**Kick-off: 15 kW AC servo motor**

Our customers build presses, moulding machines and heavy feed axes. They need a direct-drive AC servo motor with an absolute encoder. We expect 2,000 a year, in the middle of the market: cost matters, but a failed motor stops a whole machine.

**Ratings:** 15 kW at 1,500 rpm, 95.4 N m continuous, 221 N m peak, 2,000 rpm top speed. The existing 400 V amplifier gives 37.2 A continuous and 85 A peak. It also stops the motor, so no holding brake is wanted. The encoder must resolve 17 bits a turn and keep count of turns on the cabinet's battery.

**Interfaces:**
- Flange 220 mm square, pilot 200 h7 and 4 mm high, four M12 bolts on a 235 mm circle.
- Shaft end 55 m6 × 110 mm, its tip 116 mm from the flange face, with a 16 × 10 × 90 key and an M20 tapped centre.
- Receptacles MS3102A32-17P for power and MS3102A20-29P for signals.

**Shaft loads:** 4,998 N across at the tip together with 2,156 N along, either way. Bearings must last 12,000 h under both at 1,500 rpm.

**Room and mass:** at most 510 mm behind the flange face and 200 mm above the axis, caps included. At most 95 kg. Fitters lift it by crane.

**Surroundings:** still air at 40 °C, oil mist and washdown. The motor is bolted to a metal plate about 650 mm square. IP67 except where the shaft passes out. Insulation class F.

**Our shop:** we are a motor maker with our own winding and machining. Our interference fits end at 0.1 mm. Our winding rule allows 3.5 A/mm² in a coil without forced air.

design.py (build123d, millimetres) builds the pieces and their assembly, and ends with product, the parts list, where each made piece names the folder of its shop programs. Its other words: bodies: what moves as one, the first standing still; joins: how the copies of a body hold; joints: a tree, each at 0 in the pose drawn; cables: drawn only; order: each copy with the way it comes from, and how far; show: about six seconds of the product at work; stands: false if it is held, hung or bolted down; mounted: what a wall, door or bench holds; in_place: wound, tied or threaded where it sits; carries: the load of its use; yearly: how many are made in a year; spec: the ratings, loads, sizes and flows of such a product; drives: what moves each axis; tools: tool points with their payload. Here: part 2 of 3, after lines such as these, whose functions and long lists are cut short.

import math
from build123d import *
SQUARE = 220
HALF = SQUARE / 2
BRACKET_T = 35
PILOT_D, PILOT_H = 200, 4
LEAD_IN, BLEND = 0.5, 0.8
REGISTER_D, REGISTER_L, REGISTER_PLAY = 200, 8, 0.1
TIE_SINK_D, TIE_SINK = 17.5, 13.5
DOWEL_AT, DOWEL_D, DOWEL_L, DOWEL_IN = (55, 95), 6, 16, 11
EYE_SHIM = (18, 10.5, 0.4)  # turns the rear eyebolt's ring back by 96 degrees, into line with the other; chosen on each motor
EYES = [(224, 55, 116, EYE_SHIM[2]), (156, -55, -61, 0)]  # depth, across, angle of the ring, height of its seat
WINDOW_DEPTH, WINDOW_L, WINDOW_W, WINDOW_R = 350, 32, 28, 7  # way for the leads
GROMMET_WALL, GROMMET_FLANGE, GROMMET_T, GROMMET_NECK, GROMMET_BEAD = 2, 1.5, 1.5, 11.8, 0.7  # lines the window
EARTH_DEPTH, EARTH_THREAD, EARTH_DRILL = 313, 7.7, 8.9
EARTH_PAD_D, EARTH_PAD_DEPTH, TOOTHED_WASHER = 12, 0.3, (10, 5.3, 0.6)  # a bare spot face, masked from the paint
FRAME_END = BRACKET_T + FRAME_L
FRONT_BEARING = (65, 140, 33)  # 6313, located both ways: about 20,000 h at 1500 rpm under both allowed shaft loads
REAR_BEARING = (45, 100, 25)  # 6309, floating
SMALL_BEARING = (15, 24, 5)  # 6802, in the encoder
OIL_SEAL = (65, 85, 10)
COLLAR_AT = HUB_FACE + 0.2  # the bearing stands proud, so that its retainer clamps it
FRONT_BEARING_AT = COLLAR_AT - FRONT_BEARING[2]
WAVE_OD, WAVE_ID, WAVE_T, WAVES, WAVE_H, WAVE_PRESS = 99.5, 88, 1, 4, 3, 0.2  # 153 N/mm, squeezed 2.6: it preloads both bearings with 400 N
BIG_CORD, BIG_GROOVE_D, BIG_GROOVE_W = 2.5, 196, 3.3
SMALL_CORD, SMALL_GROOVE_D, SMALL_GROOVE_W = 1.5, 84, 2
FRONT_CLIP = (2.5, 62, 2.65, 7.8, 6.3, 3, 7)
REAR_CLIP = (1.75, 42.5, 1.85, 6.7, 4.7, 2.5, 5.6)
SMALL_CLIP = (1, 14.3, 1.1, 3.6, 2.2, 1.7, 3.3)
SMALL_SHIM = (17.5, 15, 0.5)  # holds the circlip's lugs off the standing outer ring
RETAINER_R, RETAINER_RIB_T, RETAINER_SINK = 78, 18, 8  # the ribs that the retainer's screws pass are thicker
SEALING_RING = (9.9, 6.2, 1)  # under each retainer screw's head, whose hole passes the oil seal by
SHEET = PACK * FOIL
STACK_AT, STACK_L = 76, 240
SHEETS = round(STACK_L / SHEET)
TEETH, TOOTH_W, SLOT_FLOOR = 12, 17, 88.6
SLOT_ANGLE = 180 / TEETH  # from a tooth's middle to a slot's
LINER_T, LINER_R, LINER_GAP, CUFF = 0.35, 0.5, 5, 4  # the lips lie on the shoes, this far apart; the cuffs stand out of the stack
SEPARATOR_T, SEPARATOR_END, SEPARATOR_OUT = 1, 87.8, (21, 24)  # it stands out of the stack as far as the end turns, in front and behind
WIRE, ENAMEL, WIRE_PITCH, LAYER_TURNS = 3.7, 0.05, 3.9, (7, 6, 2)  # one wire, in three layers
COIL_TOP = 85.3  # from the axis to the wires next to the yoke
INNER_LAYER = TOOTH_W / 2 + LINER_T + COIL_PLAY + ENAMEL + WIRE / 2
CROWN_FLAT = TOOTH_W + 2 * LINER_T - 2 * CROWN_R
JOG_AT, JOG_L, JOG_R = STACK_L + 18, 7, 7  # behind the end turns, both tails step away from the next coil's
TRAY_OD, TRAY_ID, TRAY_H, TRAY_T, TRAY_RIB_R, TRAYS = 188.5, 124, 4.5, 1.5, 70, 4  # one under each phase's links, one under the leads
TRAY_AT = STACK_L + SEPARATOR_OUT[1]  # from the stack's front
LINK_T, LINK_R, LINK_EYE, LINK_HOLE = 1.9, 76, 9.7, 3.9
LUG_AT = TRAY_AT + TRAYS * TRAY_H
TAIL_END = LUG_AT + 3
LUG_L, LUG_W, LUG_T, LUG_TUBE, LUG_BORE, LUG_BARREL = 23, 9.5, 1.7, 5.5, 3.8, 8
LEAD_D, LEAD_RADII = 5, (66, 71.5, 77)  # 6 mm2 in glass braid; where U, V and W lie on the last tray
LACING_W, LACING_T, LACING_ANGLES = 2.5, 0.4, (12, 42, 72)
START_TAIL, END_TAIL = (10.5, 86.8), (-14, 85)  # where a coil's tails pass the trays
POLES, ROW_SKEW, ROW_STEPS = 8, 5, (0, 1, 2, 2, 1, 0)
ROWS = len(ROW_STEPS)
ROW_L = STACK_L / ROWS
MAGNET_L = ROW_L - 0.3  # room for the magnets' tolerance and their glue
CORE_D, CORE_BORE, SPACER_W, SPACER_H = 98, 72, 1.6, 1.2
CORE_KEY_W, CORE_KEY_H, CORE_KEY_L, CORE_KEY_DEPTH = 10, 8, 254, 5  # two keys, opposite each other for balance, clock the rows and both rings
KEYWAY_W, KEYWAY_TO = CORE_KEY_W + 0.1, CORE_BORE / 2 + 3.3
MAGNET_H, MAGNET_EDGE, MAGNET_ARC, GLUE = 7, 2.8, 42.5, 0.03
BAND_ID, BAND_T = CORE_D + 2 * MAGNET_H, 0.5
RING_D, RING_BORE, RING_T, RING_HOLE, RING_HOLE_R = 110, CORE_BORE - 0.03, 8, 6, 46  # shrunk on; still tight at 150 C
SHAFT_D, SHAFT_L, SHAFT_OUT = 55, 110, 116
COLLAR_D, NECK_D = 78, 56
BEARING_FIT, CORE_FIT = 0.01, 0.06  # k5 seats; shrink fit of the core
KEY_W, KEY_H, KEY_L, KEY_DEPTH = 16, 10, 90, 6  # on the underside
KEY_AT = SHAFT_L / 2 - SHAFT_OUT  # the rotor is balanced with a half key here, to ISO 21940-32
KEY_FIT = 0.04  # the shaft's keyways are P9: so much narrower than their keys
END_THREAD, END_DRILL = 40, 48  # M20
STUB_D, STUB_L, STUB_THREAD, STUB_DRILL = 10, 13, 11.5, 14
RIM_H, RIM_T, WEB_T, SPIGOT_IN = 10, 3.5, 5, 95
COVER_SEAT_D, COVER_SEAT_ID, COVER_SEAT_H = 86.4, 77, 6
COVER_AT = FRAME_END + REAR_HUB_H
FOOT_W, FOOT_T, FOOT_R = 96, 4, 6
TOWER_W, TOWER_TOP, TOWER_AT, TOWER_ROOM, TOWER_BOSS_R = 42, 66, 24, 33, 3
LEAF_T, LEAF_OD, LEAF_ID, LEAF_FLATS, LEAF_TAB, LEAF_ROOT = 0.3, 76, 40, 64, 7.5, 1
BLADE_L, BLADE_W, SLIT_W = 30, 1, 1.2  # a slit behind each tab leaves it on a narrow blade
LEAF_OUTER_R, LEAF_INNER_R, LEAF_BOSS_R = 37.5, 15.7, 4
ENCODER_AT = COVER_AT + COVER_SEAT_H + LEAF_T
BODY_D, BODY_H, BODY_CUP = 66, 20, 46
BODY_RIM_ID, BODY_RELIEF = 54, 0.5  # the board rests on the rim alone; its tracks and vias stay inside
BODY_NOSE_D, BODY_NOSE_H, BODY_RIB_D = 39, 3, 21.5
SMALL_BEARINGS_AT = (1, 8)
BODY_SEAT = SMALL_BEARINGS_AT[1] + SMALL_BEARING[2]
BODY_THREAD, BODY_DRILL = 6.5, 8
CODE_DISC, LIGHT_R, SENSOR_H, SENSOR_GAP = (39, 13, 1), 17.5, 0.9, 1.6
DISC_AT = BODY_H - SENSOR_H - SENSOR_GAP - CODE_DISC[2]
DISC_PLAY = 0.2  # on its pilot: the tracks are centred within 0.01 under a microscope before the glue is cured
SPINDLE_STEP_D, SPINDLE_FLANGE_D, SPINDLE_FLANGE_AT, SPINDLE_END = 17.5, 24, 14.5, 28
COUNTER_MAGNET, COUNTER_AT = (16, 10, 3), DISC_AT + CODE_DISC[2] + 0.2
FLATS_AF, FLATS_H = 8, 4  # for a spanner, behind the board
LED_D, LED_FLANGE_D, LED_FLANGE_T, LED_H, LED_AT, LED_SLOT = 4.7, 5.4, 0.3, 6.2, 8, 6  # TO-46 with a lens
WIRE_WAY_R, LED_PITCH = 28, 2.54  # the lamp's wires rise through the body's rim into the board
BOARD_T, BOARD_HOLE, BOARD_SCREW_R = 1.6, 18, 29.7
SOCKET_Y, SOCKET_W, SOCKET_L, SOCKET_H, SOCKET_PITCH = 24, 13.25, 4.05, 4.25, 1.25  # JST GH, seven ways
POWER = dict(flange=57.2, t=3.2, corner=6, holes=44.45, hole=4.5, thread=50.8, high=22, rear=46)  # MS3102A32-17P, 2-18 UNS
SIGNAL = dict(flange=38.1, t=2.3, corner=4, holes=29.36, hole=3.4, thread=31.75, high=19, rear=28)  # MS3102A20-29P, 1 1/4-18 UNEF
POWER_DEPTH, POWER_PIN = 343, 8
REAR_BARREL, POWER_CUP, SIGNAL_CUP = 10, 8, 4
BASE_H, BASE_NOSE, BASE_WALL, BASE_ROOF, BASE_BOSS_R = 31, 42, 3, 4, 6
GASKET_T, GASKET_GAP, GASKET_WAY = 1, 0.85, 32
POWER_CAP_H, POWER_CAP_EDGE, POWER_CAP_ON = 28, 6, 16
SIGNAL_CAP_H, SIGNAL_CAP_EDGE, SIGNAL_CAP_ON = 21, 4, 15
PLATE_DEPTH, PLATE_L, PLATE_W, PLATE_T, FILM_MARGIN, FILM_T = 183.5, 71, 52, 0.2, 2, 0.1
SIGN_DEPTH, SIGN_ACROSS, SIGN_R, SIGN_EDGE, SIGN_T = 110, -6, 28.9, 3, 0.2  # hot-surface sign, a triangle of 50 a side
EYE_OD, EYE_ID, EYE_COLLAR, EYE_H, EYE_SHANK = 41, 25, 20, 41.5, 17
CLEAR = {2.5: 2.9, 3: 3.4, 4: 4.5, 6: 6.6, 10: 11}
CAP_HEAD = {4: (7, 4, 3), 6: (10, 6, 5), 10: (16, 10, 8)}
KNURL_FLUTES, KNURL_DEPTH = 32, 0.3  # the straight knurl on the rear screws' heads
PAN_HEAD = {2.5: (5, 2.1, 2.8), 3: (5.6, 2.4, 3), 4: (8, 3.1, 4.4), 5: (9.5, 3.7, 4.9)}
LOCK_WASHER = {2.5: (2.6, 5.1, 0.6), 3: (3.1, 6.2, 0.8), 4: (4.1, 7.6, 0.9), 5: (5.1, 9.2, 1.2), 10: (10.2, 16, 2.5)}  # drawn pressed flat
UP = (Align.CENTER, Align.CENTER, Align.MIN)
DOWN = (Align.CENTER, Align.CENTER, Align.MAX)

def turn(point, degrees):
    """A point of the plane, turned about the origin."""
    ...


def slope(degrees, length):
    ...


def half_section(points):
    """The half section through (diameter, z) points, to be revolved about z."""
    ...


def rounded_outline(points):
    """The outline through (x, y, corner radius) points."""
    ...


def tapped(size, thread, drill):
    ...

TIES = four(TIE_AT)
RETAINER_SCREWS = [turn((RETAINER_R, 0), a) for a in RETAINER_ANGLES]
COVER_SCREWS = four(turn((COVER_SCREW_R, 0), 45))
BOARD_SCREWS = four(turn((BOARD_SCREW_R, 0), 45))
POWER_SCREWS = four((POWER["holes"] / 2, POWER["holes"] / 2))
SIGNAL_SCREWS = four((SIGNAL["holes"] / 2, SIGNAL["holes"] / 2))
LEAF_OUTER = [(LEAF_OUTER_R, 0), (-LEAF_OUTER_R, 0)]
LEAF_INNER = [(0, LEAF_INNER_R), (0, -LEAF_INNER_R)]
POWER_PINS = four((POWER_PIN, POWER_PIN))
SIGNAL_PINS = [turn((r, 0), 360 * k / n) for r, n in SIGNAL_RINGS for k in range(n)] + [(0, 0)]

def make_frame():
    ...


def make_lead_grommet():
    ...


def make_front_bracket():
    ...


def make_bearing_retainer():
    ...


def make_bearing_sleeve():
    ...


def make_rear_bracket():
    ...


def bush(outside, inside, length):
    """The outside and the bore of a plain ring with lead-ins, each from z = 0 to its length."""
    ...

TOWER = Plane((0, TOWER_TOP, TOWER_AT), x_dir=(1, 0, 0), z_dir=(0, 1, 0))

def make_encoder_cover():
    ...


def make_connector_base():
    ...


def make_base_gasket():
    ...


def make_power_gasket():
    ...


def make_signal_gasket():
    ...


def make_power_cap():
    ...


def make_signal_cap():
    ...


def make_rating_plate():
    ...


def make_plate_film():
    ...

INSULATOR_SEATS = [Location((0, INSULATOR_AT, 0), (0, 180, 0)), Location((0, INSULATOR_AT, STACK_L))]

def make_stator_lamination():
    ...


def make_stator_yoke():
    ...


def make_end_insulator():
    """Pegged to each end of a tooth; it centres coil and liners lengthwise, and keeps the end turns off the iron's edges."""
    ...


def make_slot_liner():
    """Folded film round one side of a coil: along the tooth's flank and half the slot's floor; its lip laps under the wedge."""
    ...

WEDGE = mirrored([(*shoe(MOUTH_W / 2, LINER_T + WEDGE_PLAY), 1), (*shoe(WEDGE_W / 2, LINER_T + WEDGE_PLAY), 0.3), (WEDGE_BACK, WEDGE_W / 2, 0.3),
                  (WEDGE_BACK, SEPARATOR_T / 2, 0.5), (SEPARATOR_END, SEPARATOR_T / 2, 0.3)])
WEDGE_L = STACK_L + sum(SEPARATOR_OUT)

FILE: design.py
def make_slot_wedge():
    """Shuts the slot; its stem parts the two phases that lie in it, and their end turns, and carries the first tray."""
    with BuildPart() as wedge:
        extrude(rounded_outline(WEDGE), WEDGE_L, dir=(0, 0, 1))
    return wedge.part


def coil_layers():
    """The wires of a coil's side, layer by layer, from the yoke toward the bore."""
    tops = (COIL_TOP, COIL_TOP, COIL_TOP - slope(SLOT_ANGLE, WIRE_PITCH))  # the outer layer follows the slot's floor
    return [[(INNER_LAYER + WIRE_PITCH * layer, tops[layer] - WIRE_PITCH * k) for k in range(count)] for layer, count in enumerate(LAYER_TURNS)]


def make_coil():
    """Wound on its own from the middle of its wire, so that both tails leave the outer layer; it is self-supporting, and fits a tooth that lies along +y."""
    inner, middle, outer = coil_layers()
    bend = INNER_LAYER - CROWN_FLAT / 2
    with BuildPart() as coil:
        with BuildSketch(Plane.XZ.offset(-COIL_TOP), mode=Mode.PRIVATE) as inner_turn:
            with Locations((0, STACK_L / 2)):
                RectangleRounded(2 * INNER_LAYER, STACK_L + 2 * (CUFF + bend), bend)
        with BuildSketch(Plane.XY.offset(-CUFF)):  # the room that the turns fill; their cross-overs stand 2 further out at the rear
            Polygon(inner[-1], middle[-1], outer[-1], outer[0], middle[0], inner[0], align=None)
            offset(amount=WIRE / 2 + ENAMEL)
        sweep(path=inner_turn.sketch.wire())
        for (x, y), hand, tail in zip(outer, (1, -1), (START_TAIL, END_TAIL)):
            with BuildLine() as jog:
                FilletPolyline((*tail, TAIL_END), (*tail, JOG_AT + JOG_L), (hand * x, y, JOG_AT), (hand * x, y, STACK_L), radius=JOG_R)
            with BuildSketch(Plane.XY.offset(TAIL_END)):
                with Locations(tail):
                    Circle(WIRE / 2)
            sweep(path=jog.wire())
    return coil.part


def link(tails):
    """A flat copper bar with an eye for each coil tail; it passes inside the other tails."""
    angles = [math.degrees(math.atan2(y, x)) for x, y in tails]
    with BuildPart() as bar:
        with BuildSketch() as outline:
            with BuildLine(mode=Mode.PRIVATE) as middle:
                CenterArc((0, 0), LINK_R, angles[0], (angles[-1] - angles[0]) % 360)
            SlotArc(middle.edge(), LINK_EYE - 2)
            for tail, angle in zip(tails, angles):
                with Locations(turn(((math.hypot(*tail) + LINK_R + 1.5) / 2, 0), angle)):
                    SlotCenterToCenter(math.hypot(*tail) - LINK_R - 1.5, LINK_EYE, rotation=angle)
            with Locations(*tails):
                Circle(LINK_HOLE / 2, mode=Mode.SUBTRACT)
        extrude(amount=LINK_T)
    return bar.part


def make_coil_link():
    """From the end of a coil to the start of the next of its phase, three teeth on."""
    return link([END_TAIL, turn(START_TAIL, 90)])


def make_star_link():
    return link([turn(END_TAIL, 2 * SLOT_ANGLE * k) for k in range(3)])


COIL_ANGLES = [2 * SLOT_ANGLE * k - 90 for k in range(TEETH)]  # phases U, V, W in turn
TAILS = [turn(tail, angle) for angle in COIL_ANGLES for tail in (START_TAIL, END_TAIL)]
TRAY_PLAIN_H = TRAY_H - TRAY_T


def tray_outside():
    with BuildPart() as body:
        revolve(half_section([(TRAY_ID, 0), (TRAY_OD, 0), (TRAY_OD - 0.2, TRAY_H), (TRAY_ID + 0.2, TRAY_H)]), Axis.Z)
    return body.part


def tray_hollow():
    """Two channels between three ribs, and a hole for each coil tail; the outer channel covers the links of the tray before."""
    with BuildPart() as hollow:
        for inner, outer in ((TRAY_ID + 2 * TRAY_T, 2 * TRAY_RIB_R - TRAY_T), (2 * TRAY_RIB_R + TRAY_T, TRAY_OD - 2 * TRAY_T)):
            revolve(half_section([(inner, 0), (outer, 0), (outer - 0.2, TRAY_PLAIN_H), (inner + 0.2, TRAY_PLAIN_H)]), Axis.Z)
        fillet(hollow.edges().group_by(Axis.Z)[-1], 0.4)
        with Locations(*[(*p, TRAY_PLAIN_H) for p in TAILS]):
            Cone(WIRE / 2 + 0.5, WIRE / 2 + 0.2, TRAY_T, align=UP)
    return hollow.part


def make_link_tray():
    """Threaded on the coil tails, ribs first; one phase's links, or the leads, lie on its flat back."""
    with BuildPart() as tray:
        add(tray_outside())
        add(tray_hollow(), mode=Mode.SUBTRACT)
    return tray.part


def make_lacing():
    """A turn of flat cord round all trays and the leads on them, across +x."""
    high, near, far = TRAYS * TRAY_H, TRAY_ID / 2 - 0.02, TRAY_OD / 2 + 0.02
    with BuildPart() as tape:
        with BuildSketch(Plane.XZ) as turn_of_tape:
            Polygon((near, 0), (far, 0), (far, high), (LEAD_RADII[2] + LEAD_D / 2, high + LUG_TUBE), (near + 2, high + LUG_TUBE), (near, high), align=None)
            inside = turn_of_tape.sketch
            offset(amount=LACING_T)
            add(inside, mode=Mode.SUBTRACT)
        extrude(amount=LACING_W / 2, both=True)
    return tape.part


# ======================================================================== rotor
def circlip_groove(d, clip, face, way):
    """A groove that begins at a bearing's face and lies on that side of it."""
    a, b = sorted((face, face + way * clip[2]))
    return [(d, a), (clip[1], a), (clip[1], b), (d, b)]


FRONT_SEAT, CORE_SEAT, REAR_SEAT = FRONT_BEARING[0] + BEARING_FIT, CORE_BORE + CORE_FIT, REAR_BEARING[0] + BEARING_FIT
SHOULDER_AT, CORE_FROM, CORE_TO = SHAFT_L - SHAFT_OUT, STACK_AT - RING_T, STACK_AT + STACK_L + RING_T
CORE_END, STUB_END = CORE_TO + 5, COVER_AT + STUB_L  # the seat runs on, so that the second ring is pushed home on a long or a short stack
SHAFT_FRONT = [(SHAFT_D - 2, -SHAFT_OUT), (SHAFT_D + 0.02, 1 - SHAFT_OUT), (SHAFT_D + 0.02, SHOULDER_AT), (FRONT_SEAT - 2, SHOULDER_AT),
               (FRONT_SEAT, SHOULDER_AT + 2), (FRONT_SEAT, COLLAR_AT), (COLLAR_D - 1, COLLAR_AT), (COLLAR_D, COLLAR_AT + LEAD_IN)]
SHAFT_REAR = [(STUB_D - 1, STUB_END), (STUB_D - 0.02, STUB_END - LEAD_IN), (STUB_D - 0.02, COVER_AT), (REAR_SEAT - 2, COVER_AT), (REAR_SEAT, COVER_AT - 1),
              (REAR_SEAT, FRAME_END), (NECK_D - 1, FRAME_END), (NECK_D, FRAME_END - LEAD_IN), (NECK_D, CORE_END + 15), (CORE_SEAT - 2, CORE_END + 3),
              (CORE_SEAT, CORE_END), (CORE_SEAT, CORE_FROM), (COLLAR_D - 1, CORE_FROM), (COLLAR_D, CORE_FROM - LEAD_IN)]
FRONT_GROOVE = circlip_groove(FRONT_SEAT + 1, FRONT_CLIP, FRONT_BEARING_AT, -1)
REAR_GROOVE = circlip_groove(REAR_SEAT + 1, REAR_CLIP, FRAME_END + REAR_BEARING[2], 1)
END_CENTRE, STUB_CENTRE = 24, 5.5  # 60 degree centres
KEY_SEAT = Plane((0, KEY_DEPTH - SHAFT_D / 2, KEY_AT), x_dir=(0, 0, 1), z_dir=(0, -1, 0))
CORE_KEY_SEATS = [Plane((0, way * (CORE_BORE / 2 - CORE_KEY_DEPTH), STACK_AT + STACK_L / 2), x_dir=(0, 0, 1), z_dir=(0, way, 0)) for way in (-1, 1)]
ROW_ANGLES = [(ROW_SKEW - 360 / POLES) * step for step in ROW_STEPS]  # each row is turned until its pair of keyways meets the keys


def make_shaft():
    with BuildPart() as shaft:
        revolve(half_section([(0, -SHAFT_OUT), *SHAFT_FRONT, *reversed(SHAFT_REAR), (0, STUB_END)]), Axis.Z)
        for groove in (FRONT_GROOVE, REAR_GROOVE):
            revolve(half_section(groove), Axis.Z, mode=Mode.SUBTRACT)
        for seat, length, width in [(KEY_SEAT, KEY_L, KEY_W), *[(seat, CORE_KEY_L, CORE_KEY_W) for seat in CORE_KEY_SEATS]]:
            with BuildSketch(seat):
                SlotOverall(length, width - KEY_FIT)
            extrude(amount=KEY_H, mode=Mode.SUBTRACT)
        for end, hole, centre in ((Location((0, 0, -SHAFT_OUT), (180, 0, 0)), tapped(20, END_THREAD, END_DRILL), END_CENTRE),
                                  (Location((0, 0, STUB_END)), tapped(4, STUB_THREAD, STUB_DRILL), STUB_CENTRE)):
            with Locations(end):
                add(hole, mode=Mode.SUBTRACT)
                Cone(0, centre / 2, slope(60, centre / 2), align=DOWN, mode=Mode.SUBTRACT)
    return shaft.part


def make_rotor_lamination():
    with BuildPart() as sheet:
        with BuildSketch():
            Circle(CORE_D / 2)
            with PolarLocations(CORE_D / 2, POLES, start_angle=180 / POLES):
                RectangleRounded(2 * SPACER_H, SPACER_W, 0.3)  # ribs that space the magnets
            Circle(CORE_BORE / 2, mode=Mode.SUBTRACT)
            for angle in sorted(set(ROW_ANGLES)):
                RectangleRounded(KEYWAY_W, 2 * KEYWAY_TO, 0.3, rotation=-angle, mode=Mode.SUBTRACT)
        extrude(amount=SHEET)
    return sheet.part


def make_magnet():
    """Crowned, so that the field is near a sine."""
    seat, edge, half = CORE_D / 2 + GLUE, CORE_D / 2 + MAGNET_EDGE, MAGNET_ARC / 2
    with BuildPart() as magnet:
        with BuildSketch():
            with BuildLine():
                ThreePointArc(turn((seat, 0), half), (seat, 0), turn((seat, 0), -half))
                Line(turn((seat, 0), -half), turn((edge, 0), -half))
                ThreePointArc(turn((edge, 0), -half), (BAND_ID / 2, 0), turn((edge, 0), half))
                Line(turn((edge, 0), half), turn((seat, 0), half))
            make_face()
        extrude(amount=MAGNET_L)
    return magnet.part


def tube(outside, inside, length):
    with BuildPart() as ring:
        with BuildSketch():
            Circle(outside / 2)
            Circle(inside / 2, mode=Mode.SUBTRACT)
        extrude(amount=length)
    return ring.part


def make_magnet_band():
    return tube(BAND_ID + 2 * BAND_T, BAND_ID, STACK_L)


BALANCE_RING = bush(RING_D, RING_BORE, RING_T)
RING_HOLES = [turn((RING_HOLE_R, 0), 360 * (k + 0.5) / POLES) for k in range(POLES)]


def make_balance_ring():
    with BuildPart() as ring:
        revolve(half_section(BALANCE_RING[0] + BALANCE_RING[1][::-1]), Axis.Z)
        with Locations(*RING_HOLES):
            Hole(RING_HOLE / 2)  # take balancing weights
        Box(2 * KEYWAY_TO, KEYWAY_W, RING_T, align=UP, mode=Mode.SUBTRACT)
    return ring.part


# ======================================================================== encoder
def make_leaf_spring():
    """Keeps the encoder from turning, and lets it follow the shaft along and across: the outer blades give along x, the inner ones along y."""
    with BuildPart() as leaf:
        with BuildSketch() as outline:
            Circle(LEAF_OD / 2)
            Rectangle(LEAF_FLATS, LEAF_OD + 2, mode=Mode.INTERSECT)
            SlotCenterToCenter(2 * LEAF_OUTER_R, LEAF_TAB)
            Circle(LEAF_ID / 2, mode=Mode.SUBTRACT)
            RectangleRounded(BLADE_L, LEAF_ID, LEAF_ROOT, mode=Mode.SUBTRACT)
            with Locations(*LEAF_INNER):
                Circle(LEAF_TAB / 2)
            with GridLocations(0, LEAF_ID / 2 + LEAF_INNER_R, 1, 2):
                Rectangle(LEAF_TAB, LEAF_ID / 2 - LEAF_INNER_R)
            roots = [(LEAF_FLATS / 2, LEAF_TAB / 2), (LEAF_TAB / 2, LEAF_ID / 2)]
            fillet([v for v in outline.vertices() if any(math.dist((abs(v.X), abs(v.Y)), root) < 0.01 for root in roots)], LEAF_ROOT)
            with GridLocations(LEAF_FLATS - 2 * BLADE_W - SLIT_W, 0, 2, 1):
                SlotOverall(BLADE_L, SLIT_W, rotation=90, mode=Mode.SUBTRACT)
            with GridLocations(0, LEAF_ID + 2 * BLADE_W + SLIT_W, 1, 2):
                SlotOverall(BLADE_L, SLIT_W, mode=Mode.SUBTRACT)
            with Locations(*LEAF_OUTER):
                Circle(CLEAR[3] / 2, mode=Mode.SUBTRACT)
            with Locations(*LEAF_INNER):
                Circle(CLEAR[2.5] / 2, mode=Mode.SUBTRACT)
        extrude(amount=LEAF_T)
    return leaf.part


BODY_OUTSIDE = [(BODY_NOSE_D - 0.6, 0), (BODY_NOSE_D, 0.3), (BODY_NOSE_D, BODY_NOSE_H), (BODY_D - 0.6, BODY_NOSE_H), (BODY_D, BODY_NOSE_H + 0.3), (BODY_D, BODY_H)]
BODY_BORE = SMALL_BEARING[1] + 0.02  # the outer rings are bonded in
BODY_FRONT_BORE = [(BODY_BORE + 0.6, 0), (BODY_BORE, 0.3), (BODY_BORE, SMALL_BEARINGS_AT[0] + SMALL_BEARING[2]),
                   (BODY_RIB_D, SMALL_BEARINGS_AT[0] + SMALL_BEARING[2])]
BODY_REAR_BORE = [(BODY_RIM_ID, BODY_H), (BODY_RIM_ID, BODY_H - BODY_RELIEF), (BODY_CUP, BODY_H - BODY_RELIEF), (BODY_CUP, BODY_SEAT), (BODY_BORE + 0.6, BODY_SEAT),
                  (BODY_BORE, BODY_SEAT - 0.3), (BODY_BORE, SMALL_BEARINGS_AT[1]), (BODY_RIB_D, SMALL_BEARINGS_AT[1])]
LED_HOLE, LED_SEAT = LED_D + 0.1, LED_AT + LED_FLANGE_T


def make_encoder_body():
    with BuildPart() as body:
        revolve(half_section(BODY_OUTSIDE + BODY_REAR_BORE + BODY_FRONT_BORE[::-1]), Axis.Z)
        with Locations((-LIGHT_R, 0, 0)):
            Hole(LED_HOLE / 2)
        with Locations((-WIRE_WAY_R, 0, 0)):
            Hole(LED_SLOT / 2)
        with BuildSketch():  # seat for the lamp's flange, and way for its wires
            with Locations((-LIGHT_R - BODY_D / 4, 0)):
                SlotCenterToCenter(BODY_D / 2, LED_SLOT)
        extrude(amount=LED_SEAT, mode=Mode.SUBTRACT)
        with Locations(*[(*p, BODY_H) for p in BOARD_SCREWS], *[Location((*p, 0), (180, 0, 0)) for p in LEAF_INNER]):
            add(tapped(2.5, BODY_THREAD, BODY_DRILL), mode=Mode.SUBTRACT)
    return body.part


SPINDLE_FROM, SPINDLE_SEAT = COVER_AT - ENCODER_AT, SMALL_BEARING[0] + 0.005
SPINDLE_PILOT, SPINDLE_NECK = CODE_DISC[1] - DISC_PLAY, COUNTER_MAGNET[1] - 0.04
SPINDLE_FRONT = [(SPINDLE_SEAT - 0.6, SPINDLE_FROM), (SPINDLE_SEAT, SPINDLE_FROM + 0.3), (SPINDLE_SEAT, BODY_SEAT), (SPINDLE_STEP_D, BODY_SEAT),
                 (SPINDLE_STEP_D, SPINDLE_FLANGE_AT), (SPINDLE_FLANGE_D, SPINDLE_FLANGE_AT)]
SPINDLE_REAR = [(SPINDLE_NECK - 0.6, SPINDLE_END), (SPINDLE_NECK, SPINDLE_END - 0.3), (SPINDLE_NECK, COUNTER_AT), (SPINDLE_PILOT - 0.6, COUNTER_AT),
                (SPINDLE_PILOT, COUNTER_AT - 0.3), (SPINDLE_PILOT, DISC_AT), (SPINDLE_FLANGE_D, DISC_AT)]
SPINDLE_BORE = [(STUB_D + 0.6, SPINDLE_FROM), (STUB_D, SPINDLE_FROM + 0.3), (STUB_D, SPINDLE_FROM + STUB_L + 1), (CLEAR[4], SPINDLE_FROM + STUB_L + 1)]
SHIM_AT = SMALL_BEARINGS_AT[0] - SMALL_SHIM[2]
SPINDLE_GROOVE = circlip_groove(SPINDLE_SEAT + 1, SMALL_CLIP, SHIM_AT, -1)


def make_encoder_spindle():
    """Sits on the shaft's stub. A spanner turns it to phase U and holds it while one screw clamps it; what offset is left is stored on the board."""
    with BuildPart() as spindle:
        revolve(half_section(SPINDLE_FRONT + SPINDLE_REAR[::-1] + [(CLEAR[4], SPINDLE_END)] + SPINDLE_BORE[::-1]), Axis.Z)
        revolve(half_section(SPINDLE_GROOVE), Axis.Z, mode=Mode.SUBTRACT)
        with BuildSketch(Plane.XY.offset(SPINDLE_END)):
            with PolarLocations(FLATS_AF / 2, 2, start_angle=90):
                Rectangle(SPINDLE_NECK, SPINDLE_NECK, align=(Align.MIN, Align.CENTER))
        extrude(amount=-FLATS_H, mode=Mode.SUBTRACT)
    return spindle.part


def make_encoder_board():
    with BuildPart() as board:
        with BuildSketch():
            Circle(BODY_D / 2)
            Circle(BOARD_HOLE / 2, mode=Mode.SUBTRACT)
            with Locations(*BOARD_SCREWS):
                Circle(2.7 / 2, mode=Mode.SUBTRACT)
        extrude(amount=BOARD_T)
    return board.part


# ======================================================================== bought parts
def ball_track(size):
    """Pitch diameter, ball diameter, and the diameters of the inner ring's and the outer ring's shoulders."""
    bore, outside, _ = size
    pitch, ball = (bore + outside) / 2, 0.3 * (outside - bore)
    return pitch, ball, pitch - 0.62 * ball, pitch + 0.62 * ball


def inner_ring(size):
    pitch, ball, shoulder, _ = ball_track(size)
    with BuildPart() as ring:
        add(tube(shoulder, size[0], size[2]))
        chamfer(ring.edges().filter_by(GeomType.CIRCLE).group_by(SortBy.RADIUS)[0], 1)
        with Locations((0, 0, size[2] / 2)):
            Torus(pitch / 2, ball / 2, mode=Mode.SUBTRACT)
    return ring.part

def outer_ring(size):
    """With its row of balls, cage and two shields."""
    pitch, ball, inner, shoulder = ball_track(size)
    with BuildPart() as ring:
        add(tube(size[1], shoulder, size[2]))
        chamfer(ring.edges().filter_by(GeomType.CIRCLE).group_by(SortBy.RADIUS)[-1], 1)
        with Locations((0, 0, 0.5), (0, 0, size[2] - 2)):
            add(tube(shoulder + 1, inner + 0.1, 1.5))
        with Locations((0, 0, size[2] / 2)):
            Torus(pitch / 2, ball / 2 - 0.05)
    return ring.part


def make_small_inner_ring():
    with BuildPart() as ring:
        add(tube(17.9, SMALL_BEARING[0], SMALL_BEARING[2]))
        chamfer(ring.edges().filter_by(GeomType.CIRCLE).group_by(SortBy.RADIUS)[0], 0.3)
    return ring.part


def make_small_outer_ring():
    bore, outside, width = 18.1, SMALL_BEARING[1], SMALL_BEARING[2]
    with BuildPart() as ring:
        revolve(half_section([(21, 0), (outside, 0), (outside, width), (21, width), (21, width - 0.3), (bore, width - 0.3), (bore, 0.3), (21, 0.3)]), Axis.Z)
        chamfer(ring.edges().filter_by(GeomType.CIRCLE).group_by(SortBy.RADIUS)[-1], 0.3)
    return ring.part


def make_oil_seal():
    """The air side lies on z = 0."""
    d, room, w = OIL_SEAL[0], OIL_SEAL[1] - OIL_SEAL[0], OIL_SEAL[2]
    case = [(0.93, 0), (1, 0.1), (1, 0.9), (0.93, 1), (0.76, 1), (0.72, 0.95), (0.72, 0.28)]
    lip = [(0.3, 0.28), (0.25, 0.42), (0.3, 0.56), (0.4, 0.62), (0.4, 0.72), (0.36, 0.88), (0.3, 0.95), (0.23, 0.95), (0, 0.72), (0.205, 0.28), (0.22, 0)]
    with BuildPart() as seal:
        revolve(half_section([(d + a * room, b * w) for a, b in case] + [(d + 2 * a * w, b * w) for a, b in lip]), Axis.Z)
    return seal.part


def o_ring(bore, cord):
    with BuildPart() as ring:
        Torus((bore + cord) / 2, cord / 2)
    return ring.part


def circlip(t, groove, _, lug, back, hole, gap):
    inner, across = groove / 2, gap / 2 + hole
    with BuildPart() as ring:
        with BuildSketch() as flat:
            with Locations((0, 0.2 * back)):
                Circle(inner + 0.8 * back)  # off centre: the ring thins toward its lugs
            with Locations((-across, -0.6 * inner), (across, -0.6 * inner)):
                Rectangle(2 * hole, inner + lug, align=(Align.CENTER, Align.MAX))
            Circle(inner + lug, mode=Mode.INTERSECT)
            Circle(inner, mode=Mode.SUBTRACT)
            Rectangle(gap, inner + 2 * lug, align=(Align.CENTER, Align.MAX), mode=Mode.SUBTRACT)
            fillet(flat.vertices(), 0.15 * back)
            down = math.sqrt((inner + lug - hole) ** 2 - across**2)
            with Locations((-across, -down), (across, -down)):
                Circle(hole / 2, mode=Mode.SUBTRACT)
        extrude(amount=t)
    return ring.part


def make_wave_spring():
    rise = (WAVE_H + WAVE_PRESS - WAVE_T) / 2
    rim = lambda d: Edge.make_spline([(*turn((d / 2, 0), a), rise + rise * math.cos(math.radians(WAVES * a))) for a in range(0, 360, 5)], periodic=True)
    with BuildPart() as spring:
        extrude(Face.make_surface_from_curves(rim(WAVE_ID), rim(WAVE_OD)), amount=WAVE_T, dir=(0, 0, 1))
    return spring.part


def parallel_key(width, height, length):
    with BuildPart() as key:
        with BuildSketch():
            SlotOverall(length, width)
        extrude(amount=height)
        chamfer(key.edges().group_by(Axis.Z)[0] + key.edges().group_by(Axis.Z)[-1], LEAD_IN)
    return key.part


def shank(size, length):
    tip = min(0.12 * size, 0.6)
    return [(0, -length), (size - 2 * tip, -length), (size, tip - length), (size, 0)]


def cap_screw(size, length, flutes=0):
    d, h, key = CAP_HEAD[size]
    with BuildPart() as screw:
        revolve(half_section(shank(size, length) + [(d, 0), (d, 0.9 * h), (d - 0.18 * h, h), (0, h)]), Axis.Z)
        if flutes:
            with BuildSketch(Plane.XY.offset(h)):
                with PolarLocations(d / 2, flutes):
                    RegularPolygon(KNURL_DEPTH, 4)
            extrude(amount=-0.75 * h, mode=Mode.SUBTRACT)
        with BuildSketch(Plane.XY.offset(h)):
            RegularPolygon(key / 2, 6, major_radius=False)
        extrude(amount=-0.55 * h, mode=Mode.SUBTRACT)
    return screw.part


def pan_screw(size, length):
    d, h, cross = PAN_HEAD[size]
    with BuildPart() as screw:
        revolve(half_section(shank(size, length) + [(d, 0), (d, h), (0, h)]), Axis.Z)
        fillet(screw.edges().filter_by(GeomType.CIRCLE).group_by(Axis.Z)[-1], 0.55 * h)
        for angle in (0, 90):
            with BuildSketch(Plane.XZ.rotated((0, 0, angle))):
                Polygon((-cross / 2, h), (-cross / 8, 0.3 * h), (cross / 8, 0.3 * h), (cross / 2, h), align=None)
            extrude(amount=0.1 * size, both=True, mode=Mode.SUBTRACT)
    return screw.part


def lock_washer(size):
    bore, outside, t = LOCK_WASHER[size]
    with BuildPart() as washer:
        add(tube(outside, bore, t))
        with Locations(Location((outside / 2, 0, t / 2), (30, 0, 0))):
            Box(outside / 2, 0.4, 4 * t, mode=Mode.SUBTRACT)
    return washer.part


def make_toothed_washer():
    """Drawn pressed flat."""
    outside, bore, t = TOOTHED_WASHER
    with BuildPart() as washer:
        with BuildSketch():
            Circle(outside / 2)
            Circle(bore / 2, mode=Mode.SUBTRACT)
            with PolarLocations(outside / 2, 8):
                Rectangle(2.4, 1.4, mode=Mode.SUBTRACT)
        extrude(amount=t)
    return washer.part


def make_dowel():
    with BuildPart() as pin:
        Cylinder(DOWEL_D / 2, DOWEL_L, align=UP)
        chamfer(pin.edges().filter_by(GeomType.CIRCLE), LEAD_IN)
    return pin.part


def make_eyebolt():
    wire = (EYE_OD - EYE_ID) / 2
    with BuildPart() as bolt:
        revolve(half_section(shank(10, EYE_SHANK) + [(EYE_COLLAR, 0), (EYE_COLLAR, 3.5), (EYE_COLLAR - 3, 5.2), (5, 7.5), (0, 7.5)]), Axis.Z)
        with Locations(Location((0, 0, EYE_H - EYE_OD / 2), (90, 0, 0))):
            Torus((EYE_OD - wire) / 2, wire / 2)
    return bolt.part


def make_hot_sign():
    """A yellow triangle; its black print is not drawn."""
    with BuildPart() as sign:
        extrude(rounded_outline([(*turn((SIGN_R, 0), a), SIGN_EDGE) for a in (90, 210, 330)]), SIGN_T, dir=(0, 0, 1))
    return sign.part


def ring_terminal(hole):
    """The palm lies on z = 0; the wire leaves along +x."""
    end = LUG_L - LUG_W / 2
    with BuildPart() as lug:
        with BuildSketch():
            Circle(LUG_W / 2)
            Polygon((0, -LUG_W / 2), (end - LUG_BARREL + 1, -LUG_TUBE / 2 + 0.5), (end - LUG_BARREL + 1, LUG_TUBE / 2 - 0.5), (0, LUG_W / 2), align=None)
            Circle(hole / 2, mode=Mode.SUBTRACT)
        extrude(amount=LUG_T)
        with BuildSketch(Plane.YZ.offset(end - LUG_BARREL)):
            with Locations((0, LUG_TUBE / 2 + 0.05)):
                Circle(LUG_TUBE / 2)
                Circle(LUG_BORE / 2, mode=Mode.SUBTRACT)
        extrude(amount=LUG_BARREL)
    return lug.part


def receptacle(shell, pins, pin_d, cup_d, cup_l):
    """The flange's underside lies on z = 0; pins point up, solder cups down."""
    top, bore = shell["t"] + shell["high"], shell["thread"] - 5
    floor = shell["t"] + 3
    with BuildPart() as part:
        with BuildSketch():
            RectangleRounded(shell["flange"], shell["flange"], shell["corner"])
            with GridLocations(shell["holes"], shell["holes"], 2, 2):
                Circle(shell["hole"] / 2, mode=Mode.SUBTRACT)
        extrude(amount=shell["t"])
        revolve(half_section([(0, -REAR_BARREL), (shell["rear"], -REAR_BARREL), (shell["rear"], floor), (shell["thread"], floor), (shell["thread"], top - 1),
                              (shell["thread"] - 2, top), (bore, top), (bore, floor), (0, floor)]), Axis.Z)
        with Locations((-bore / 2, 0, floor)):
            Box(3, 3, top - floor - 2, align=UP)  # the key
        with Locations(*[(*p, floor) for p in pins]):
            Cylinder(pin_d / 2, top - floor - 4, align=UP)
        with BuildSketch(Plane.XY.offset(-REAR_BARREL)):
            with Locations(*pins):
                Circle(cup_d / 2)
                Circle(cup_d / 2 * 0.72, mode=Mode.SUBTRACT)
        extrude(amount=-cup_l)
    return part.part


def make_lamp():
    with BuildPart() as lamp:
        Cylinder(LED_D / 2, LED_H, align=UP)
        fillet(lamp.edges().group_by(Axis.Z)[-1], 1.5)
        Cylinder(LED_FLANGE_D / 2, LED_FLANGE_T, align=UP)
        with GridLocations(0, LED_PITCH, 1, 2):
            Cylinder(0.45 / 2, 4, align=DOWN)
    return lamp.part


def make_board_socket():
    """Side entry; its mouth faces +y."""
    with BuildPart() as socket:
        Box(SOCKET_W - 1.25, SOCKET_L, SOCKET_H, align=UP)
        with Locations((0, 0.5, 0.6)):
            Box(SOCKET_W - 3.25, SOCKET_L - 1, SOCKET_H - 1.2, align=UP, mode=Mode.SUBTRACT)
    return socket.part


def make_harness_plug():
    with BuildPart() as plug:
        with Locations((0, 1 - SOCKET_L / 2, 0.6)):
            Box(SOCKET_W - 3.2, 5.7, SOCKET_H - 1.2, align=(Align.CENTER, Align.MIN, Align.MIN))
    return plug.part


# ======================================================================== assembly
def station(depth, angle=0):
    """On the axis, at a depth behind the flange face, turned about the axis."""
    return Plane((-depth, 0, HALF), x_dir=(0, -1, 0), z_dir=(-1, 0, 0)).location * Rot(0, 0, angle)


def on_top(depth, across=0, height=0):
    return Pos(-depth, across, SQUARE + height)


FLIP = Rot(180, 0, 0)
BASE = on_top(POWER_DEPTH, height=GASKET_GAP)
POWER_SEAT = BASE * Pos(0, 0, BASE_H + GASKET_GAP)
SIGNAL_SEAT = station(COVER_AT) * TOWER.location * Pos(0, 0, GASKET_GAP)
EARTH_PAD = on_top(EARTH_DEPTH, height=-EARTH_PAD_DEPTH)
EARTH_SEAT = EARTH_PAD * Location((0, 0, TOOTHED_WASHER[2]), (0, 0, 140))
ENCODER = station(ENCODER_AT)  # socket up, under the tower, so that its harness keeps away from the spindle
SOCKET_SEAT = ENCODER * Pos(0, SOCKET_Y, BODY_H + BOARD_T)
LAMP_SEAT = ENCODER * Pos(-LIGHT_R, 0, LED_AT)
SLOT_ANGLES = [SLOT_ANGLE * (2 * k + 1) for k in range(TEETH)]
TOOTH_SEATS = [station(STACK_AT, a) for a in COIL_ANGLES]
LINER_SEATS = [Rot(0, 0, 90 - SLOT_ANGLE) * Pos(0, 0, -CUFF), Rot(0, 0, 90 + SLOT_ANGLE) * Pos(0, 0, STACK_L + CUFF) * FLIP]  # on a tooth; the second is turned end for end
LEAD_STARTS = TAILS[0:6:2]
LEAD_MEETS = [math.degrees(math.atan2(y, x) + math.acos(r / math.hypot(x, y))) for (x, y), r in zip(LEAD_STARTS, LEAD_RADII)]  # each terminal points along a tangent to its lead's arc
LUG_SEATS = [station(STACK_AT + LUG_AT) * Location((*tail, 0), (0, 0, angle + 90)) for tail, angle in zip(LEAD_STARTS, LEAD_MEETS)]
MAGNET_SEATS = [station(STACK_AT + ROW_L * row + (ROW_L - MAGNET_L) / 2, ROW_SKEW * step + 360 / POLES * k) for row, step in enumerate(ROW_STEPS) for k in range(POLES)]
FRONT_SEATS, REAR_SEATS = [station(TIE_SINK) * Pos(*p) * FLIP for p in TIES], [station(FRAME_END + RIM_H) * Pos(*p) for p in TIES]
RETAINER_SEATS = [station(RETAINER_SINK - PILOT_H) * Pos(*p) * FLIP for p in RETAINER_SCREWS]
ENCODER_SEATS = [ENCODER * Pos(*p, BODY_H + BOARD_T) for p in BOARD_SCREWS] + [ENCODER * Pos(*p, -LEAF_T) * FLIP for p in LEAF_INNER]
SQUEEZE = Pos(0, 0, (GASKET_GAP - GASKET_T) / 2 - GASKET_GAP)
ROW_SHEETS = SHEETS // ROWS

if __name__ == "__main__":
    tooth, rotor_sheet, liner, wedge, coil = make_stator_lamination(), make_rotor_lamination(), make_slot_liner(), make_slot_wedge(), make_coil()
    coil_link, lead_lug, magnet, balance_ring = make_coil_link(), ring_terminal(LINK_HOLE), make_magnet(), make_balance_ring()
    big_o_ring, dowel, eyebolt = o_ring(BIG_GROOVE_D, BIG_CORD), make_dowel(), make_eyebolt()
    small_inner, small_outer, sealing_ring = make_small_inner_ring(), make_small_outer_ring(), tube(*SEALING_RING)
    insulator, tray, lacing, core_key = make_end_insulator(), make_link_tray(), make_lacing(), parallel_key(CORE_KEY_W, CORE_KEY_H, CORE_KEY_L)
    front_screw, rear_screw, retainer_screw, cover_screw = cap_screw(10, 40), cap_screw(10, 30, KNURL_FLUTES), cap_screw(6, 45), cap_screw(4, 12)
    power_screw, signal_screw, leaf_screw, encoder_screw = pan_screw(4, 45), pan_screw(3, 8), pan_screw(3, 6), pan_screw(2.5, 6)
    washer, over = {size: lock_washer(size) for size in LOCK_WASHER}, {size: Pos(0, 0, t) for size, (_, _, t) in LOCK_WASHER.items()}
    assembly = Compound(children=[
        station(BRACKET_T) * make_frame(),  # Frame-1
        station(0) * make_front_bracket(),  # Front bracket-1
        station(FRAME_END) * make_rear_bracket(),  # Rear bracket-1
        station(FRAME_END) * make_bearing_sleeve(),  # Bearing sleeve-1
        station(COLLAR_AT) * make_bearing_retainer(),  # Bearing retainer-1
        *[station(depth) * Pos(*DOWEL_AT) * dowel for depth in (BRACKET_T + DOWEL_IN - DOWEL_L, FRAME_END - DOWEL_IN)],  # Dowel
        *[station(depth) * big_o_ring for depth in (BRACKET_T + REGISTER_L / 2, FRAME_END - REGISTER_L / 2)],  # Bracket O-ring
        *[seat * washer[10] for seat in FRONT_SEATS + REAR_SEATS],  # Bracket washer
        *[seat * over[10] * front_screw for seat in FRONT_SEATS],  # Front screw
        *[seat * over[10] * rear_screw for seat in REAR_SEATS],  # Rear screw
        *[seat * sealing_ring for seat in RETAINER_SEATS],  # Retainer seal
        *[seat * Pos(0, 0, SEALING_RING[2]) * retainer_screw for seat in RETAINER_SEATS],  # Retainer screw
        station(-PILOT_H) * make_oil_seal(),  # Oil seal-1
        station(FRONT_BEARING_AT) * outer_ring(FRONT_BEARING),  # Front bearing outer ring-1
        station(FRONT_BEARING_AT) * inner_ring(FRONT_BEARING),  # Front bearing inner ring-1
        station(FRAME_END) * outer_ring(REAR_BEARING),  # Rear bearing outer ring-1
        station(FRAME_END) * inner_ring(REAR_BEARING),  # Rear bearing inner ring-1
        station(FRAME_END + REAR_BEARING[2] - WAVE_PRESS / 2) * make_wave_spring(),  # Wave spring-1
        station(STACK_AT) * make_stator_yoke(),  # Stator yoke-1
        *[seat * tooth for seat in TOOTH_SEATS],  # Stator lamination
        *[seat * end * insulator for seat in TOOTH_SEATS for end in INSULATOR_SEATS],  # End insulator
        *[seat * side * liner for seat in TOOTH_SEATS for side in LINER_SEATS],  # Slot liner
        *[station(STACK_AT - SEPARATOR_OUT[0], a) * wedge for a in SLOT_ANGLES],  # Slot wedge
        *[seat * coil for seat in TOOTH_SEATS],  # Coil
        *[station(STACK_AT + TRAY_AT + TRAY_H * k) * tray for k in range(TRAYS)],  # Link tray
        *[station(STACK_AT + TRAY_AT + TRAY_H * (1 + k % 3), a) * coil_link for k, a in enumerate(COIL_ANGLES[:-3])],  # Coil link
        station(STACK_AT + TRAY_AT + TRAY_H, COIL_ANGLES[-3]) * make_star_link(),  # Star link-1
        *[seat * lead_lug for seat in LUG_SEATS],  # Lead terminal
        *[station(STACK_AT + TRAY_AT, a) * lacing for a in LACING_ANGLES],  # Lead lacing
        station(0) * make_shaft(),  # Shaft-1
        station(0) * KEY_SEAT.location * parallel_key(KEY_W, KEY_H, KEY_L),  # Key-1
        *[station(0) * seat.location * core_key for seat in CORE_KEY_SEATS],  # Core key
        *[station(STACK_AT + SHEET * k, ROW_ANGLES[k // ROW_SHEETS]) * rotor_sheet for k in range(SHEETS)],  # Rotor lamination
        *[seat * magnet for seat in MAGNET_SEATS],  # Magnet
        station(STACK_AT) * make_magnet_band(),  # Magnet band-1
        *[station(depth, -90) * balance_ring for depth in (CORE_FROM, CORE_TO - RING_T)],  # Balance ring
        station(FRONT_BEARING_AT - FRONT_CLIP[0]) * circlip(*FRONT_CLIP),  # Front circlip-1
        station(FRAME_END + REAR_BEARING[2]) * circlip(*REAR_CLIP),  # Rear circlip-1
        ENCODER * make_encoder_body(),  # Encoder body-1
        ENCODER * make_encoder_spindle(),  # Encoder spindle-1
        *[ENCODER * Pos(0, 0, z) * small_outer for z in SMALL_BEARINGS_AT],  # Encoder bearing outer ring
        *[ENCODER * Pos(0, 0, z) * small_inner for z in SMALL_BEARINGS_AT],  # Encoder bearing inner ring
        ENCODER * Pos(0, 0, SHIM_AT) * tube(*SMALL_SHIM),  # Encoder shim-1
        ENCODER * Pos(0, 0, SHIM_AT - SMALL_CLIP[0]) * circlip(*SMALL_CLIP),  # Encoder circlip-1
        ENCODER * Pos(0, 0, DISC_AT) * tube(*CODE_DISC),  # Code disc-1
        ENCODER * Pos(0, 0, COUNTER_AT) * tube(*COUNTER_MAGNET),  # Counter magnet-1
        LAMP_SEAT * make_lamp(),  # Encoder LED-1
        ENCODER * Pos(0, 0, BODY_H) * make_encoder_board(),  # Encoder board-1
        SOCKET_SEAT * make_board_socket(),  # Board socket-1
        SOCKET_SEAT * make_harness_plug(),  # Harness plug-1
        *[seat * washer[2.5] for seat in ENCODER_SEATS],  # Encoder washer
        *[seat * over[2.5] * encoder_screw for seat in ENCODER_SEATS],  # Encoder screw
        ENCODER * Pos(0, 0, -LEAF_T) * make_leaf_spring(),  # Leaf spring-1
        *[ENCODER * Pos(*p) * washer[3] for p in LEAF_OUTER],  # Leaf washer
        *[ENCODER * Pos(*p) * over[3] * leaf_screw for p in LEAF_OUTER],  # Leaf screw
        ENCODER * Pos(0, 0, SPINDLE_END) * washer[4],  # Spindle washer-1
        ENCODER * Pos(0, 0, SPINDLE_END) * over[4] * cap_screw(4, 30),  # Spindle screw-1
        station(COVER_AT + COVER_SEAT_H / 2) * o_ring(SMALL_GROOVE_D, SMALL_CORD),  # Cover O-ring-1
        station(COVER_AT) * make_encoder_cover(),  # Encoder cover-1
        *[station(COVER_AT + FOOT_T) * Pos(*p) * washer[4] for p in COVER_SCREWS],  # Cover washer
        *[station(COVER_AT + FOOT_T) * Pos(*p) * over[4] * cover_screw for p in COVER_SCREWS],  # Cover screw
        SIGNAL_SEAT * SQUEEZE * make_signal_gasket(),  # Signal gasket-1
        SIGNAL_SEAT * receptacle(SIGNAL, SIGNAL_PINS, 1.6, 2.6, SIGNAL_CUP),  # Signal receptacle-1
        *[SIGNAL_SEAT * Pos(*p, SIGNAL["t"]) * washer[3] for p in SIGNAL_SCREWS],  # Signal washer
        *[SIGNAL_SEAT * Pos(*p, SIGNAL["t"]) * over[3] * signal_screw for p in SIGNAL_SCREWS],  # Signal screw
        SIGNAL_SEAT * Pos(0, 0, SIGNAL["t"] + SIGNAL["high"] - SIGNAL_CAP_ON) * make_signal_cap(),  # Signal cap-1
        EARTH_PAD * make_toothed_washer(),  # Toothed washer-1
        EARTH_SEAT * ring_terminal(5.3),  # Earth terminal-1
        EARTH_SEAT * Pos(0, 0, LUG_T) * washer[5],  # Earth washer-1
        EARTH_SEAT * Pos(0, 0, LUG_T) * over[5] * pan_screw(5, 10),  # Earth screw-1
        on_top(WINDOW_DEPTH) * make_lead_grommet(),  # Lead grommet-1
        BASE * SQUEEZE * make_base_gasket(),  # Base gasket-1
        BASE * make_connector_base(),  # Connector base-1
        POWER_SEAT * SQUEEZE * make_power_gasket(),  # Power gasket-1
        POWER_SEAT * receptacle(POWER, POWER_PINS, 5.7, 7.5, POWER_CUP),  # Power receptacle-1
        *[POWER_SEAT * Pos(*p, POWER["t"]) * washer[4] for p in POWER_SCREWS],  # Power washer
        *[POWER_SEAT * Pos(*p, POWER["t"]) * over[4] * power_screw for p in POWER_SCREWS],  # Power screw
        POWER_SEAT * Pos(0, 0, POWER["t"] + POWER["high"] - POWER_CAP_ON) * make_power_cap(),  # Power cap-1
        on_top(PLATE_DEPTH) * make_rating_plate(),  # Rating plate-1
        on_top(PLATE_DEPTH, height=PLATE_T) * make_plate_film(),  # Plate film-1
        on_top(SIGN_DEPTH, SIGN_ACROSS) * make_hot_sign(),  # Hot sign-1
        on_top(*EYES[0][:2]) * tube(*EYE_SHIM),  # Eyebolt shim-1
        *[on_top(depth, across, seat) * Rot(0, 0, angle) * eyebolt for depth, across, angle, seat in EYES],  # Eyebolt
    ])


# ======================================================================== product
def copies(name, count, first=1):
    return [f"{name}-{k}" for k in range(first, first + count)]


def at(place, x=0, y=0, z=0):
    return [round(v, 2) for v in (place * Pos(x, y, z)).position]


def toward(place, x, y, z):
    return [round(v, 3) for v in ((place * Pos(x, y, z)).position - place.position).normalized()]


def point(place, where, way):
    return ["stator", at(place, *where), toward(place, *way)]


def put(names, way, travel):
    return {"put": names if isinstance(names, list) else [names], "from": way, "travel": travel}


def one_by_one(names, way, travel):
    return [put(name, way, travel) for name in names]


def made(folder, material, finish, **more):
    return {"folder": folder, "material": material, "finish": finish, **more}


def bought(name, material, finish, grams, **more):
    return {"bought": name, "material": material, "finish": finish, "grams": grams, **more}


def spring_washer(size, grams, finish="zinc steel"):
    return bought("spring lock washer M{:g}, DIN 127 B, {:g} x {:g} x {:g}".format(size, *LOCK_WASHER[size]), "spring steel", finish, grams)


FRONT, REAR, ABOVE, BELOW = [1, 0, 0], [-1, 0, 0], [0, 0, 1], [0, 0, -1]
AXIS = station(0)
PAINT, BLACK_STEEL = "#4d5058 paint", "blackened steel"
STATOR_TEETH, ROTOR_SHEETS, MAGNETS = copies("Stator lamination", TEETH), copies("Rotor lamination", SHEETS), copies("Magnet", POLES * ROWS)
ROW_PACKS = [ROTOR_SHEETS[ROW_SHEETS * row:ROW_SHEETS * (row + 1)] for row in range(ROWS)]
LINER_SHIFT, COIL_LIFT = 14.5, 36  # a liner's way across the coil's eye; the coil's way along the tooth


def tooth_steps(k, seat):
    """Two liners go through a finished coil's eye and round its sides; the lined coil goes over its tooth's root, and the tooth slides into the yoke."""
    outward, (front, rear) = toward(seat, 0, 1, 0), copies("End insulator", 2, 2 * k - 1)
    liners = [{"put": [name], "path": [[LINER_SHIFT * v for v in toward(seat, *turn((1, 0), angle), 0)], [COIL_LIFT * v for v in outward]]}
              for name, angle in zip(copies("Slot liner", 2, 2 * k - 1), (180 - SLOT_ANGLE, SLOT_ANGLE))]
    return [{"group": f"tooth {k}", "steps": [
        put(f"Stator lamination-{k}", REAR, 5), put(front, FRONT, 10), put(rear, REAR, 10),
        {"group": f"lined coil {k}", "steps": [put(f"Coil-{k}", REAR, 5), *liners]}, put(f"@lined coil {k}", outward, COIL_LIFT)]},
        put(f"@tooth {k}", REAR, TAIL_END + SEPARATOR_OUT[0])]


# Power: three phases of the 400 V class from the amplifier, 37.2 A rated and 85 A peak, on contacts A, B and C of the power receptacle.
#   Each phase is four coils in series, 60 turns, which gives 2.7 N m/A with hot magnets. The star link joins their ends. Contact D earths the frame, and through it the base and the receptacle's shell.
# Signal: 5 V, 0.15 A and a 3.6 V battery, both from the amplifier's side, feed the encoder board; one RS-485 pair carries the angle back.
#   The frame contact reaches the housing through a plated screw hole of the board, the encoder's body and its leaf spring.
#   The board feeds the LED. There is no brake, fan or thermostat; the amplifier has the fuses and the overload guard, and its contactor and dynamic brake stop the motor.
EARTH_D, SIGNAL_D = 4, 1  # 6 mm2 earth, 0.13 mm2
LEAD_DEPTH = STACK_AT + LUG_AT + LUG_TUBE / 2
BARREL_END = (LUG_L - LUG_W / 2 - 1, 0, LUG_TUBE / 2)
CUP_END = 1 - REAR_BARREL - POWER_CUP
LEAD_LEAVE, LEAD_BEND = 78, 92  # the leads turn outward at this angle, about a centre at this radius, and pass between the top coil's tails
LEAD_CONTACTS = [(-POWER_PIN, POWER_PIN), (POWER_PIN, POWER_PIN), (-POWER_PIN, -POWER_PIN)]  # along and across the motor


def lead_way(radius, start):
    """Along the last tray to the window, as x, y and heading."""
    x, y = turn((LEAD_BEND, 0), LEAD_LEAVE)
    arc = [(*turn((radius, 0), a), a + 90) for a in (start, (start + LEAD_LEAVE) / 2) if a < LEAD_LEAVE - 5]
    return [*arc, (*turn((radius, 0), LEAD_LEAVE), LEAD_LEAVE + 90), (x - LEAD_BEND + radius, y, 90), (x - LEAD_BEND + radius, TRAY_OD / 2, 90)]


phase_leads = [{"d": LEAD_D, "finish": finish, "through": [
    point(seat, BARREL_END, (1, 0, 0)), *[point(AXIS, (x, y, LEAD_DEPTH), (*turn((1, 0), heading), 0)) for x, y, heading in lead_way(radius, start)],
    point(POWER_SEAT, (*contact, CUP_END), (0, 0, 1))]}
    for seat, radius, start, contact, finish in zip(LUG_SEATS, LEAD_RADII, LEAD_MEETS, LEAD_CONTACTS, ("red rubber", "white rubber", "blue rubber"))]
EARTH_LOOP = [(-4, 19.5, 180), (-24, 0, 270), (-7, -16, 5)]  # along, across and heading: slack to hold the base aside for the earth screw
earth_lead = {"d": EARTH_D, "finish": "green rubber", "through": [
    point(EARTH_SEAT, BARREL_END, (1, 0, 0)), *[point(on_top(POWER_DEPTH), (x, y, GROMMET_T + EARTH_D / 2), (*turn((1, 0), heading), 0)) for x, y, heading in EARTH_LOOP],
    point(POWER_SEAT, (POWER_PIN, -POWER_PIN, CUP_END), (0.2, 0.25, 1))]}
USED_PINS = sorted([SIGNAL_PINS[k] for k in (6, 7, 8, 9, 10, 14, 15)])  # 5 V, 0 V, battery pair, data pair, frame
PLUG_END, PLUG_AT = SOCKET_Y + 4.4, BODY_H + BOARD_T + SOCKET_H / 2
FOLD_R, FOLD_TOP, FOLD_FRONT = 3.5, 48.5, 9  # the harness lies folded twice in the tower: long enough to hold the cover aside, too short to reach the spindle


def harness_way(pin, way_x):
    """From under a contact of the signal receptacle to its way in the plug, as place and heading."""
    x, under, r = pin[0], COVER_AT + TOWER_AT - pin[1] - ENCODER_AT, FOLD_R
    forward, rearward, down = (0, 0, -1), (0, 0, 1), (0, -1, 0)
    return [((x, FOLD_TOP + r, under), down), ((x, FOLD_TOP, under - r), forward), ((x, FOLD_TOP, FOLD_FRONT), forward), ((x, FOLD_TOP - r, FOLD_FRONT - r), down),
            ((x, FOLD_TOP - 2 * r, FOLD_FRONT), rearward), ((way_x, FOLD_TOP - 2 * r, PLUG_AT + r), rearward), ((way_x, FOLD_TOP - 3 * r, PLUG_AT + 2 * r), down),
            ((way_x, FOLD_TOP - 4 * r, PLUG_AT + r), forward), ((way_x, FOLD_TOP - 5 * r, PLUG_AT), down), ((way_x, PLUG_END, PLUG_AT), down)]


harness = [{"d": SIGNAL_D, "finish": f"{colour} plastic", "through": [
    point(SIGNAL_SEAT, (*pin, 0.5 - REAR_BARREL - SIGNAL_CUP), (0, 0, -1)), *[point(ENCODER, *step) for step in harness_way(pin, SOCKET_PITCH * (k - 3))]]}
    for k, (pin, colour) in enumerate(zip(USED_PINS, ("red", "black", "orange", "grey", "blue", "white", "green")))]
LAMP_BEND = 3
lamp_wires = [{"d": 0.8, "finish": f"{colour} plastic", "through": [
    point(LAMP_SEAT, (0, y, -3.5), (-1, 0, 0)), point(ENCODER, (LAMP_BEND - WIRE_WAY_R, y, LED_AT - 3.5), (-1, 0, 0)),
    point(ENCODER, (-WIRE_WAY_R, y, LED_AT - 3.5 + LAMP_BEND), (0, 0, 1)), point(ENCODER, (-WIRE_WAY_R, y, BODY_H), (0, 0, 1))]}
    for y, colour in ((LED_PITCH / 2, "black"), (-LED_PITCH / 2, "red"))]

product = {
    "name": "AC servo motor, 15 kW, 1500 rpm, 400 V, with 17 bit absolute encoder",
    "yearly": 2000,
    "pieces": {
        "Frame": made("frame", "aluminium 6063-T6", PAINT),
        "Front bracket": made("front_bracket", "cast iron", PAINT),
        "Rear bracket": made("rear_bracket", "aluminium A380", PAINT),
        "Bearing sleeve": made("bearing_sleeve", "steel C45", "steel"),
        "Bearing retainer": made("bearing_retainer", "mild steel S235", "zinc steel"),
        "Stator lamination": made("stator_lamination", "electrical steel M400-50A", "steel"),
        "Stator yoke": made("stator_yoke", "electrical steel M400-50A", "steel"),
        "End insulator": made("end_insulator", "PPS-GF40", "black plastic"),
        "Slot liner": made("slot_liner", "PET", "#d9cfb4 plastic", flexible=True),  # class F laminate: the polyester film is faced with aramid paper
        "Slot wedge": made("slot_wedge", "PPS-GF40", "#b79a5e plastic"),
        "Link tray": made("link_tray", "PPS-GF40", "black plastic"),
        "Coil": made("coil", "copper winding", "copper"),  # the wire comes enamelled, to class F
        "Coil link": made("coil_link", "copper", "copper"),
        "Star link": made("star_link", "copper", "copper"),
        "Shaft": made("shaft", "steel C45", "#94786c paint"),
        "Rotor lamination": made("rotor_lamination", "electrical steel M400-50A", "steel"),
        "Balance ring": made("balance_ring", "stainless steel 303", "stainless steel"),
        "Encoder body": made("encoder_body", "aluminium 6061-T6", "aluminium"),
        "Encoder spindle": made("encoder_spindle", "stainless steel 303", "stainless steel"),

        "Encoder board": made("encoder_board", "FR4", "green plastic"),
        "Leaf spring": made("leaf_spring", "stainless spring steel 301", "stainless steel"),
        "Encoder cover": made("encoder_cover", "aluminium A380", PAINT),
        "Connector base": made("connector_base", "aluminium A380", PAINT),
        "Base gasket": made("base_gasket", "rubber NBR", "black rubber"),
        "Power gasket": made("power_gasket", "rubber NBR", "black rubber"),
        "Signal gasket": made("signal_gasket", "rubber NBR", "black rubber"),
        "Lead grommet": made("lead_grommet", "silicone", "black rubber"),
        "Power cap": made("power_cap", "TPE", "#3a3a3e plastic"),
        "Signal cap": made("signal_cap", "TPE", "#252527 plastic"),
        "Rating plate": made("rating_plate", "PET", "#dde2e8 plastic"),
        "Plate film": made("plate_film", "PET", "clear"),
        # The main bearings run hot: steel shields, wide clearance, and polyurea grease for 160 C. Each outer ring is drawn with its balls, cage and shields as one body
        "Front bearing outer ring": bought("ball bearing 6313-2Z C3, 65 x 140 x 33", "bearing steel 100Cr6", "bright steel", 1500),
        "Front bearing inner ring": bought("ball bearing 6313-2Z C3, 65 x 140 x 33", "bearing steel 100Cr6", "bright steel", 620),
        "Rear bearing outer ring": bought("ball bearing 6309-2Z C3, 45 x 100 x 25", "bearing steel 100Cr6", "bright steel", 590),
        "Rear bearing inner ring": bought("ball bearing 6309-2Z C3, 45 x 100 x 25", "bearing steel 100Cr6", "bright steel", 240),
        "Encoder bearing outer ring": {"bought": "BEARING 6802"},
        "Encoder bearing inner ring": {"bought": "BEARING 6802"},
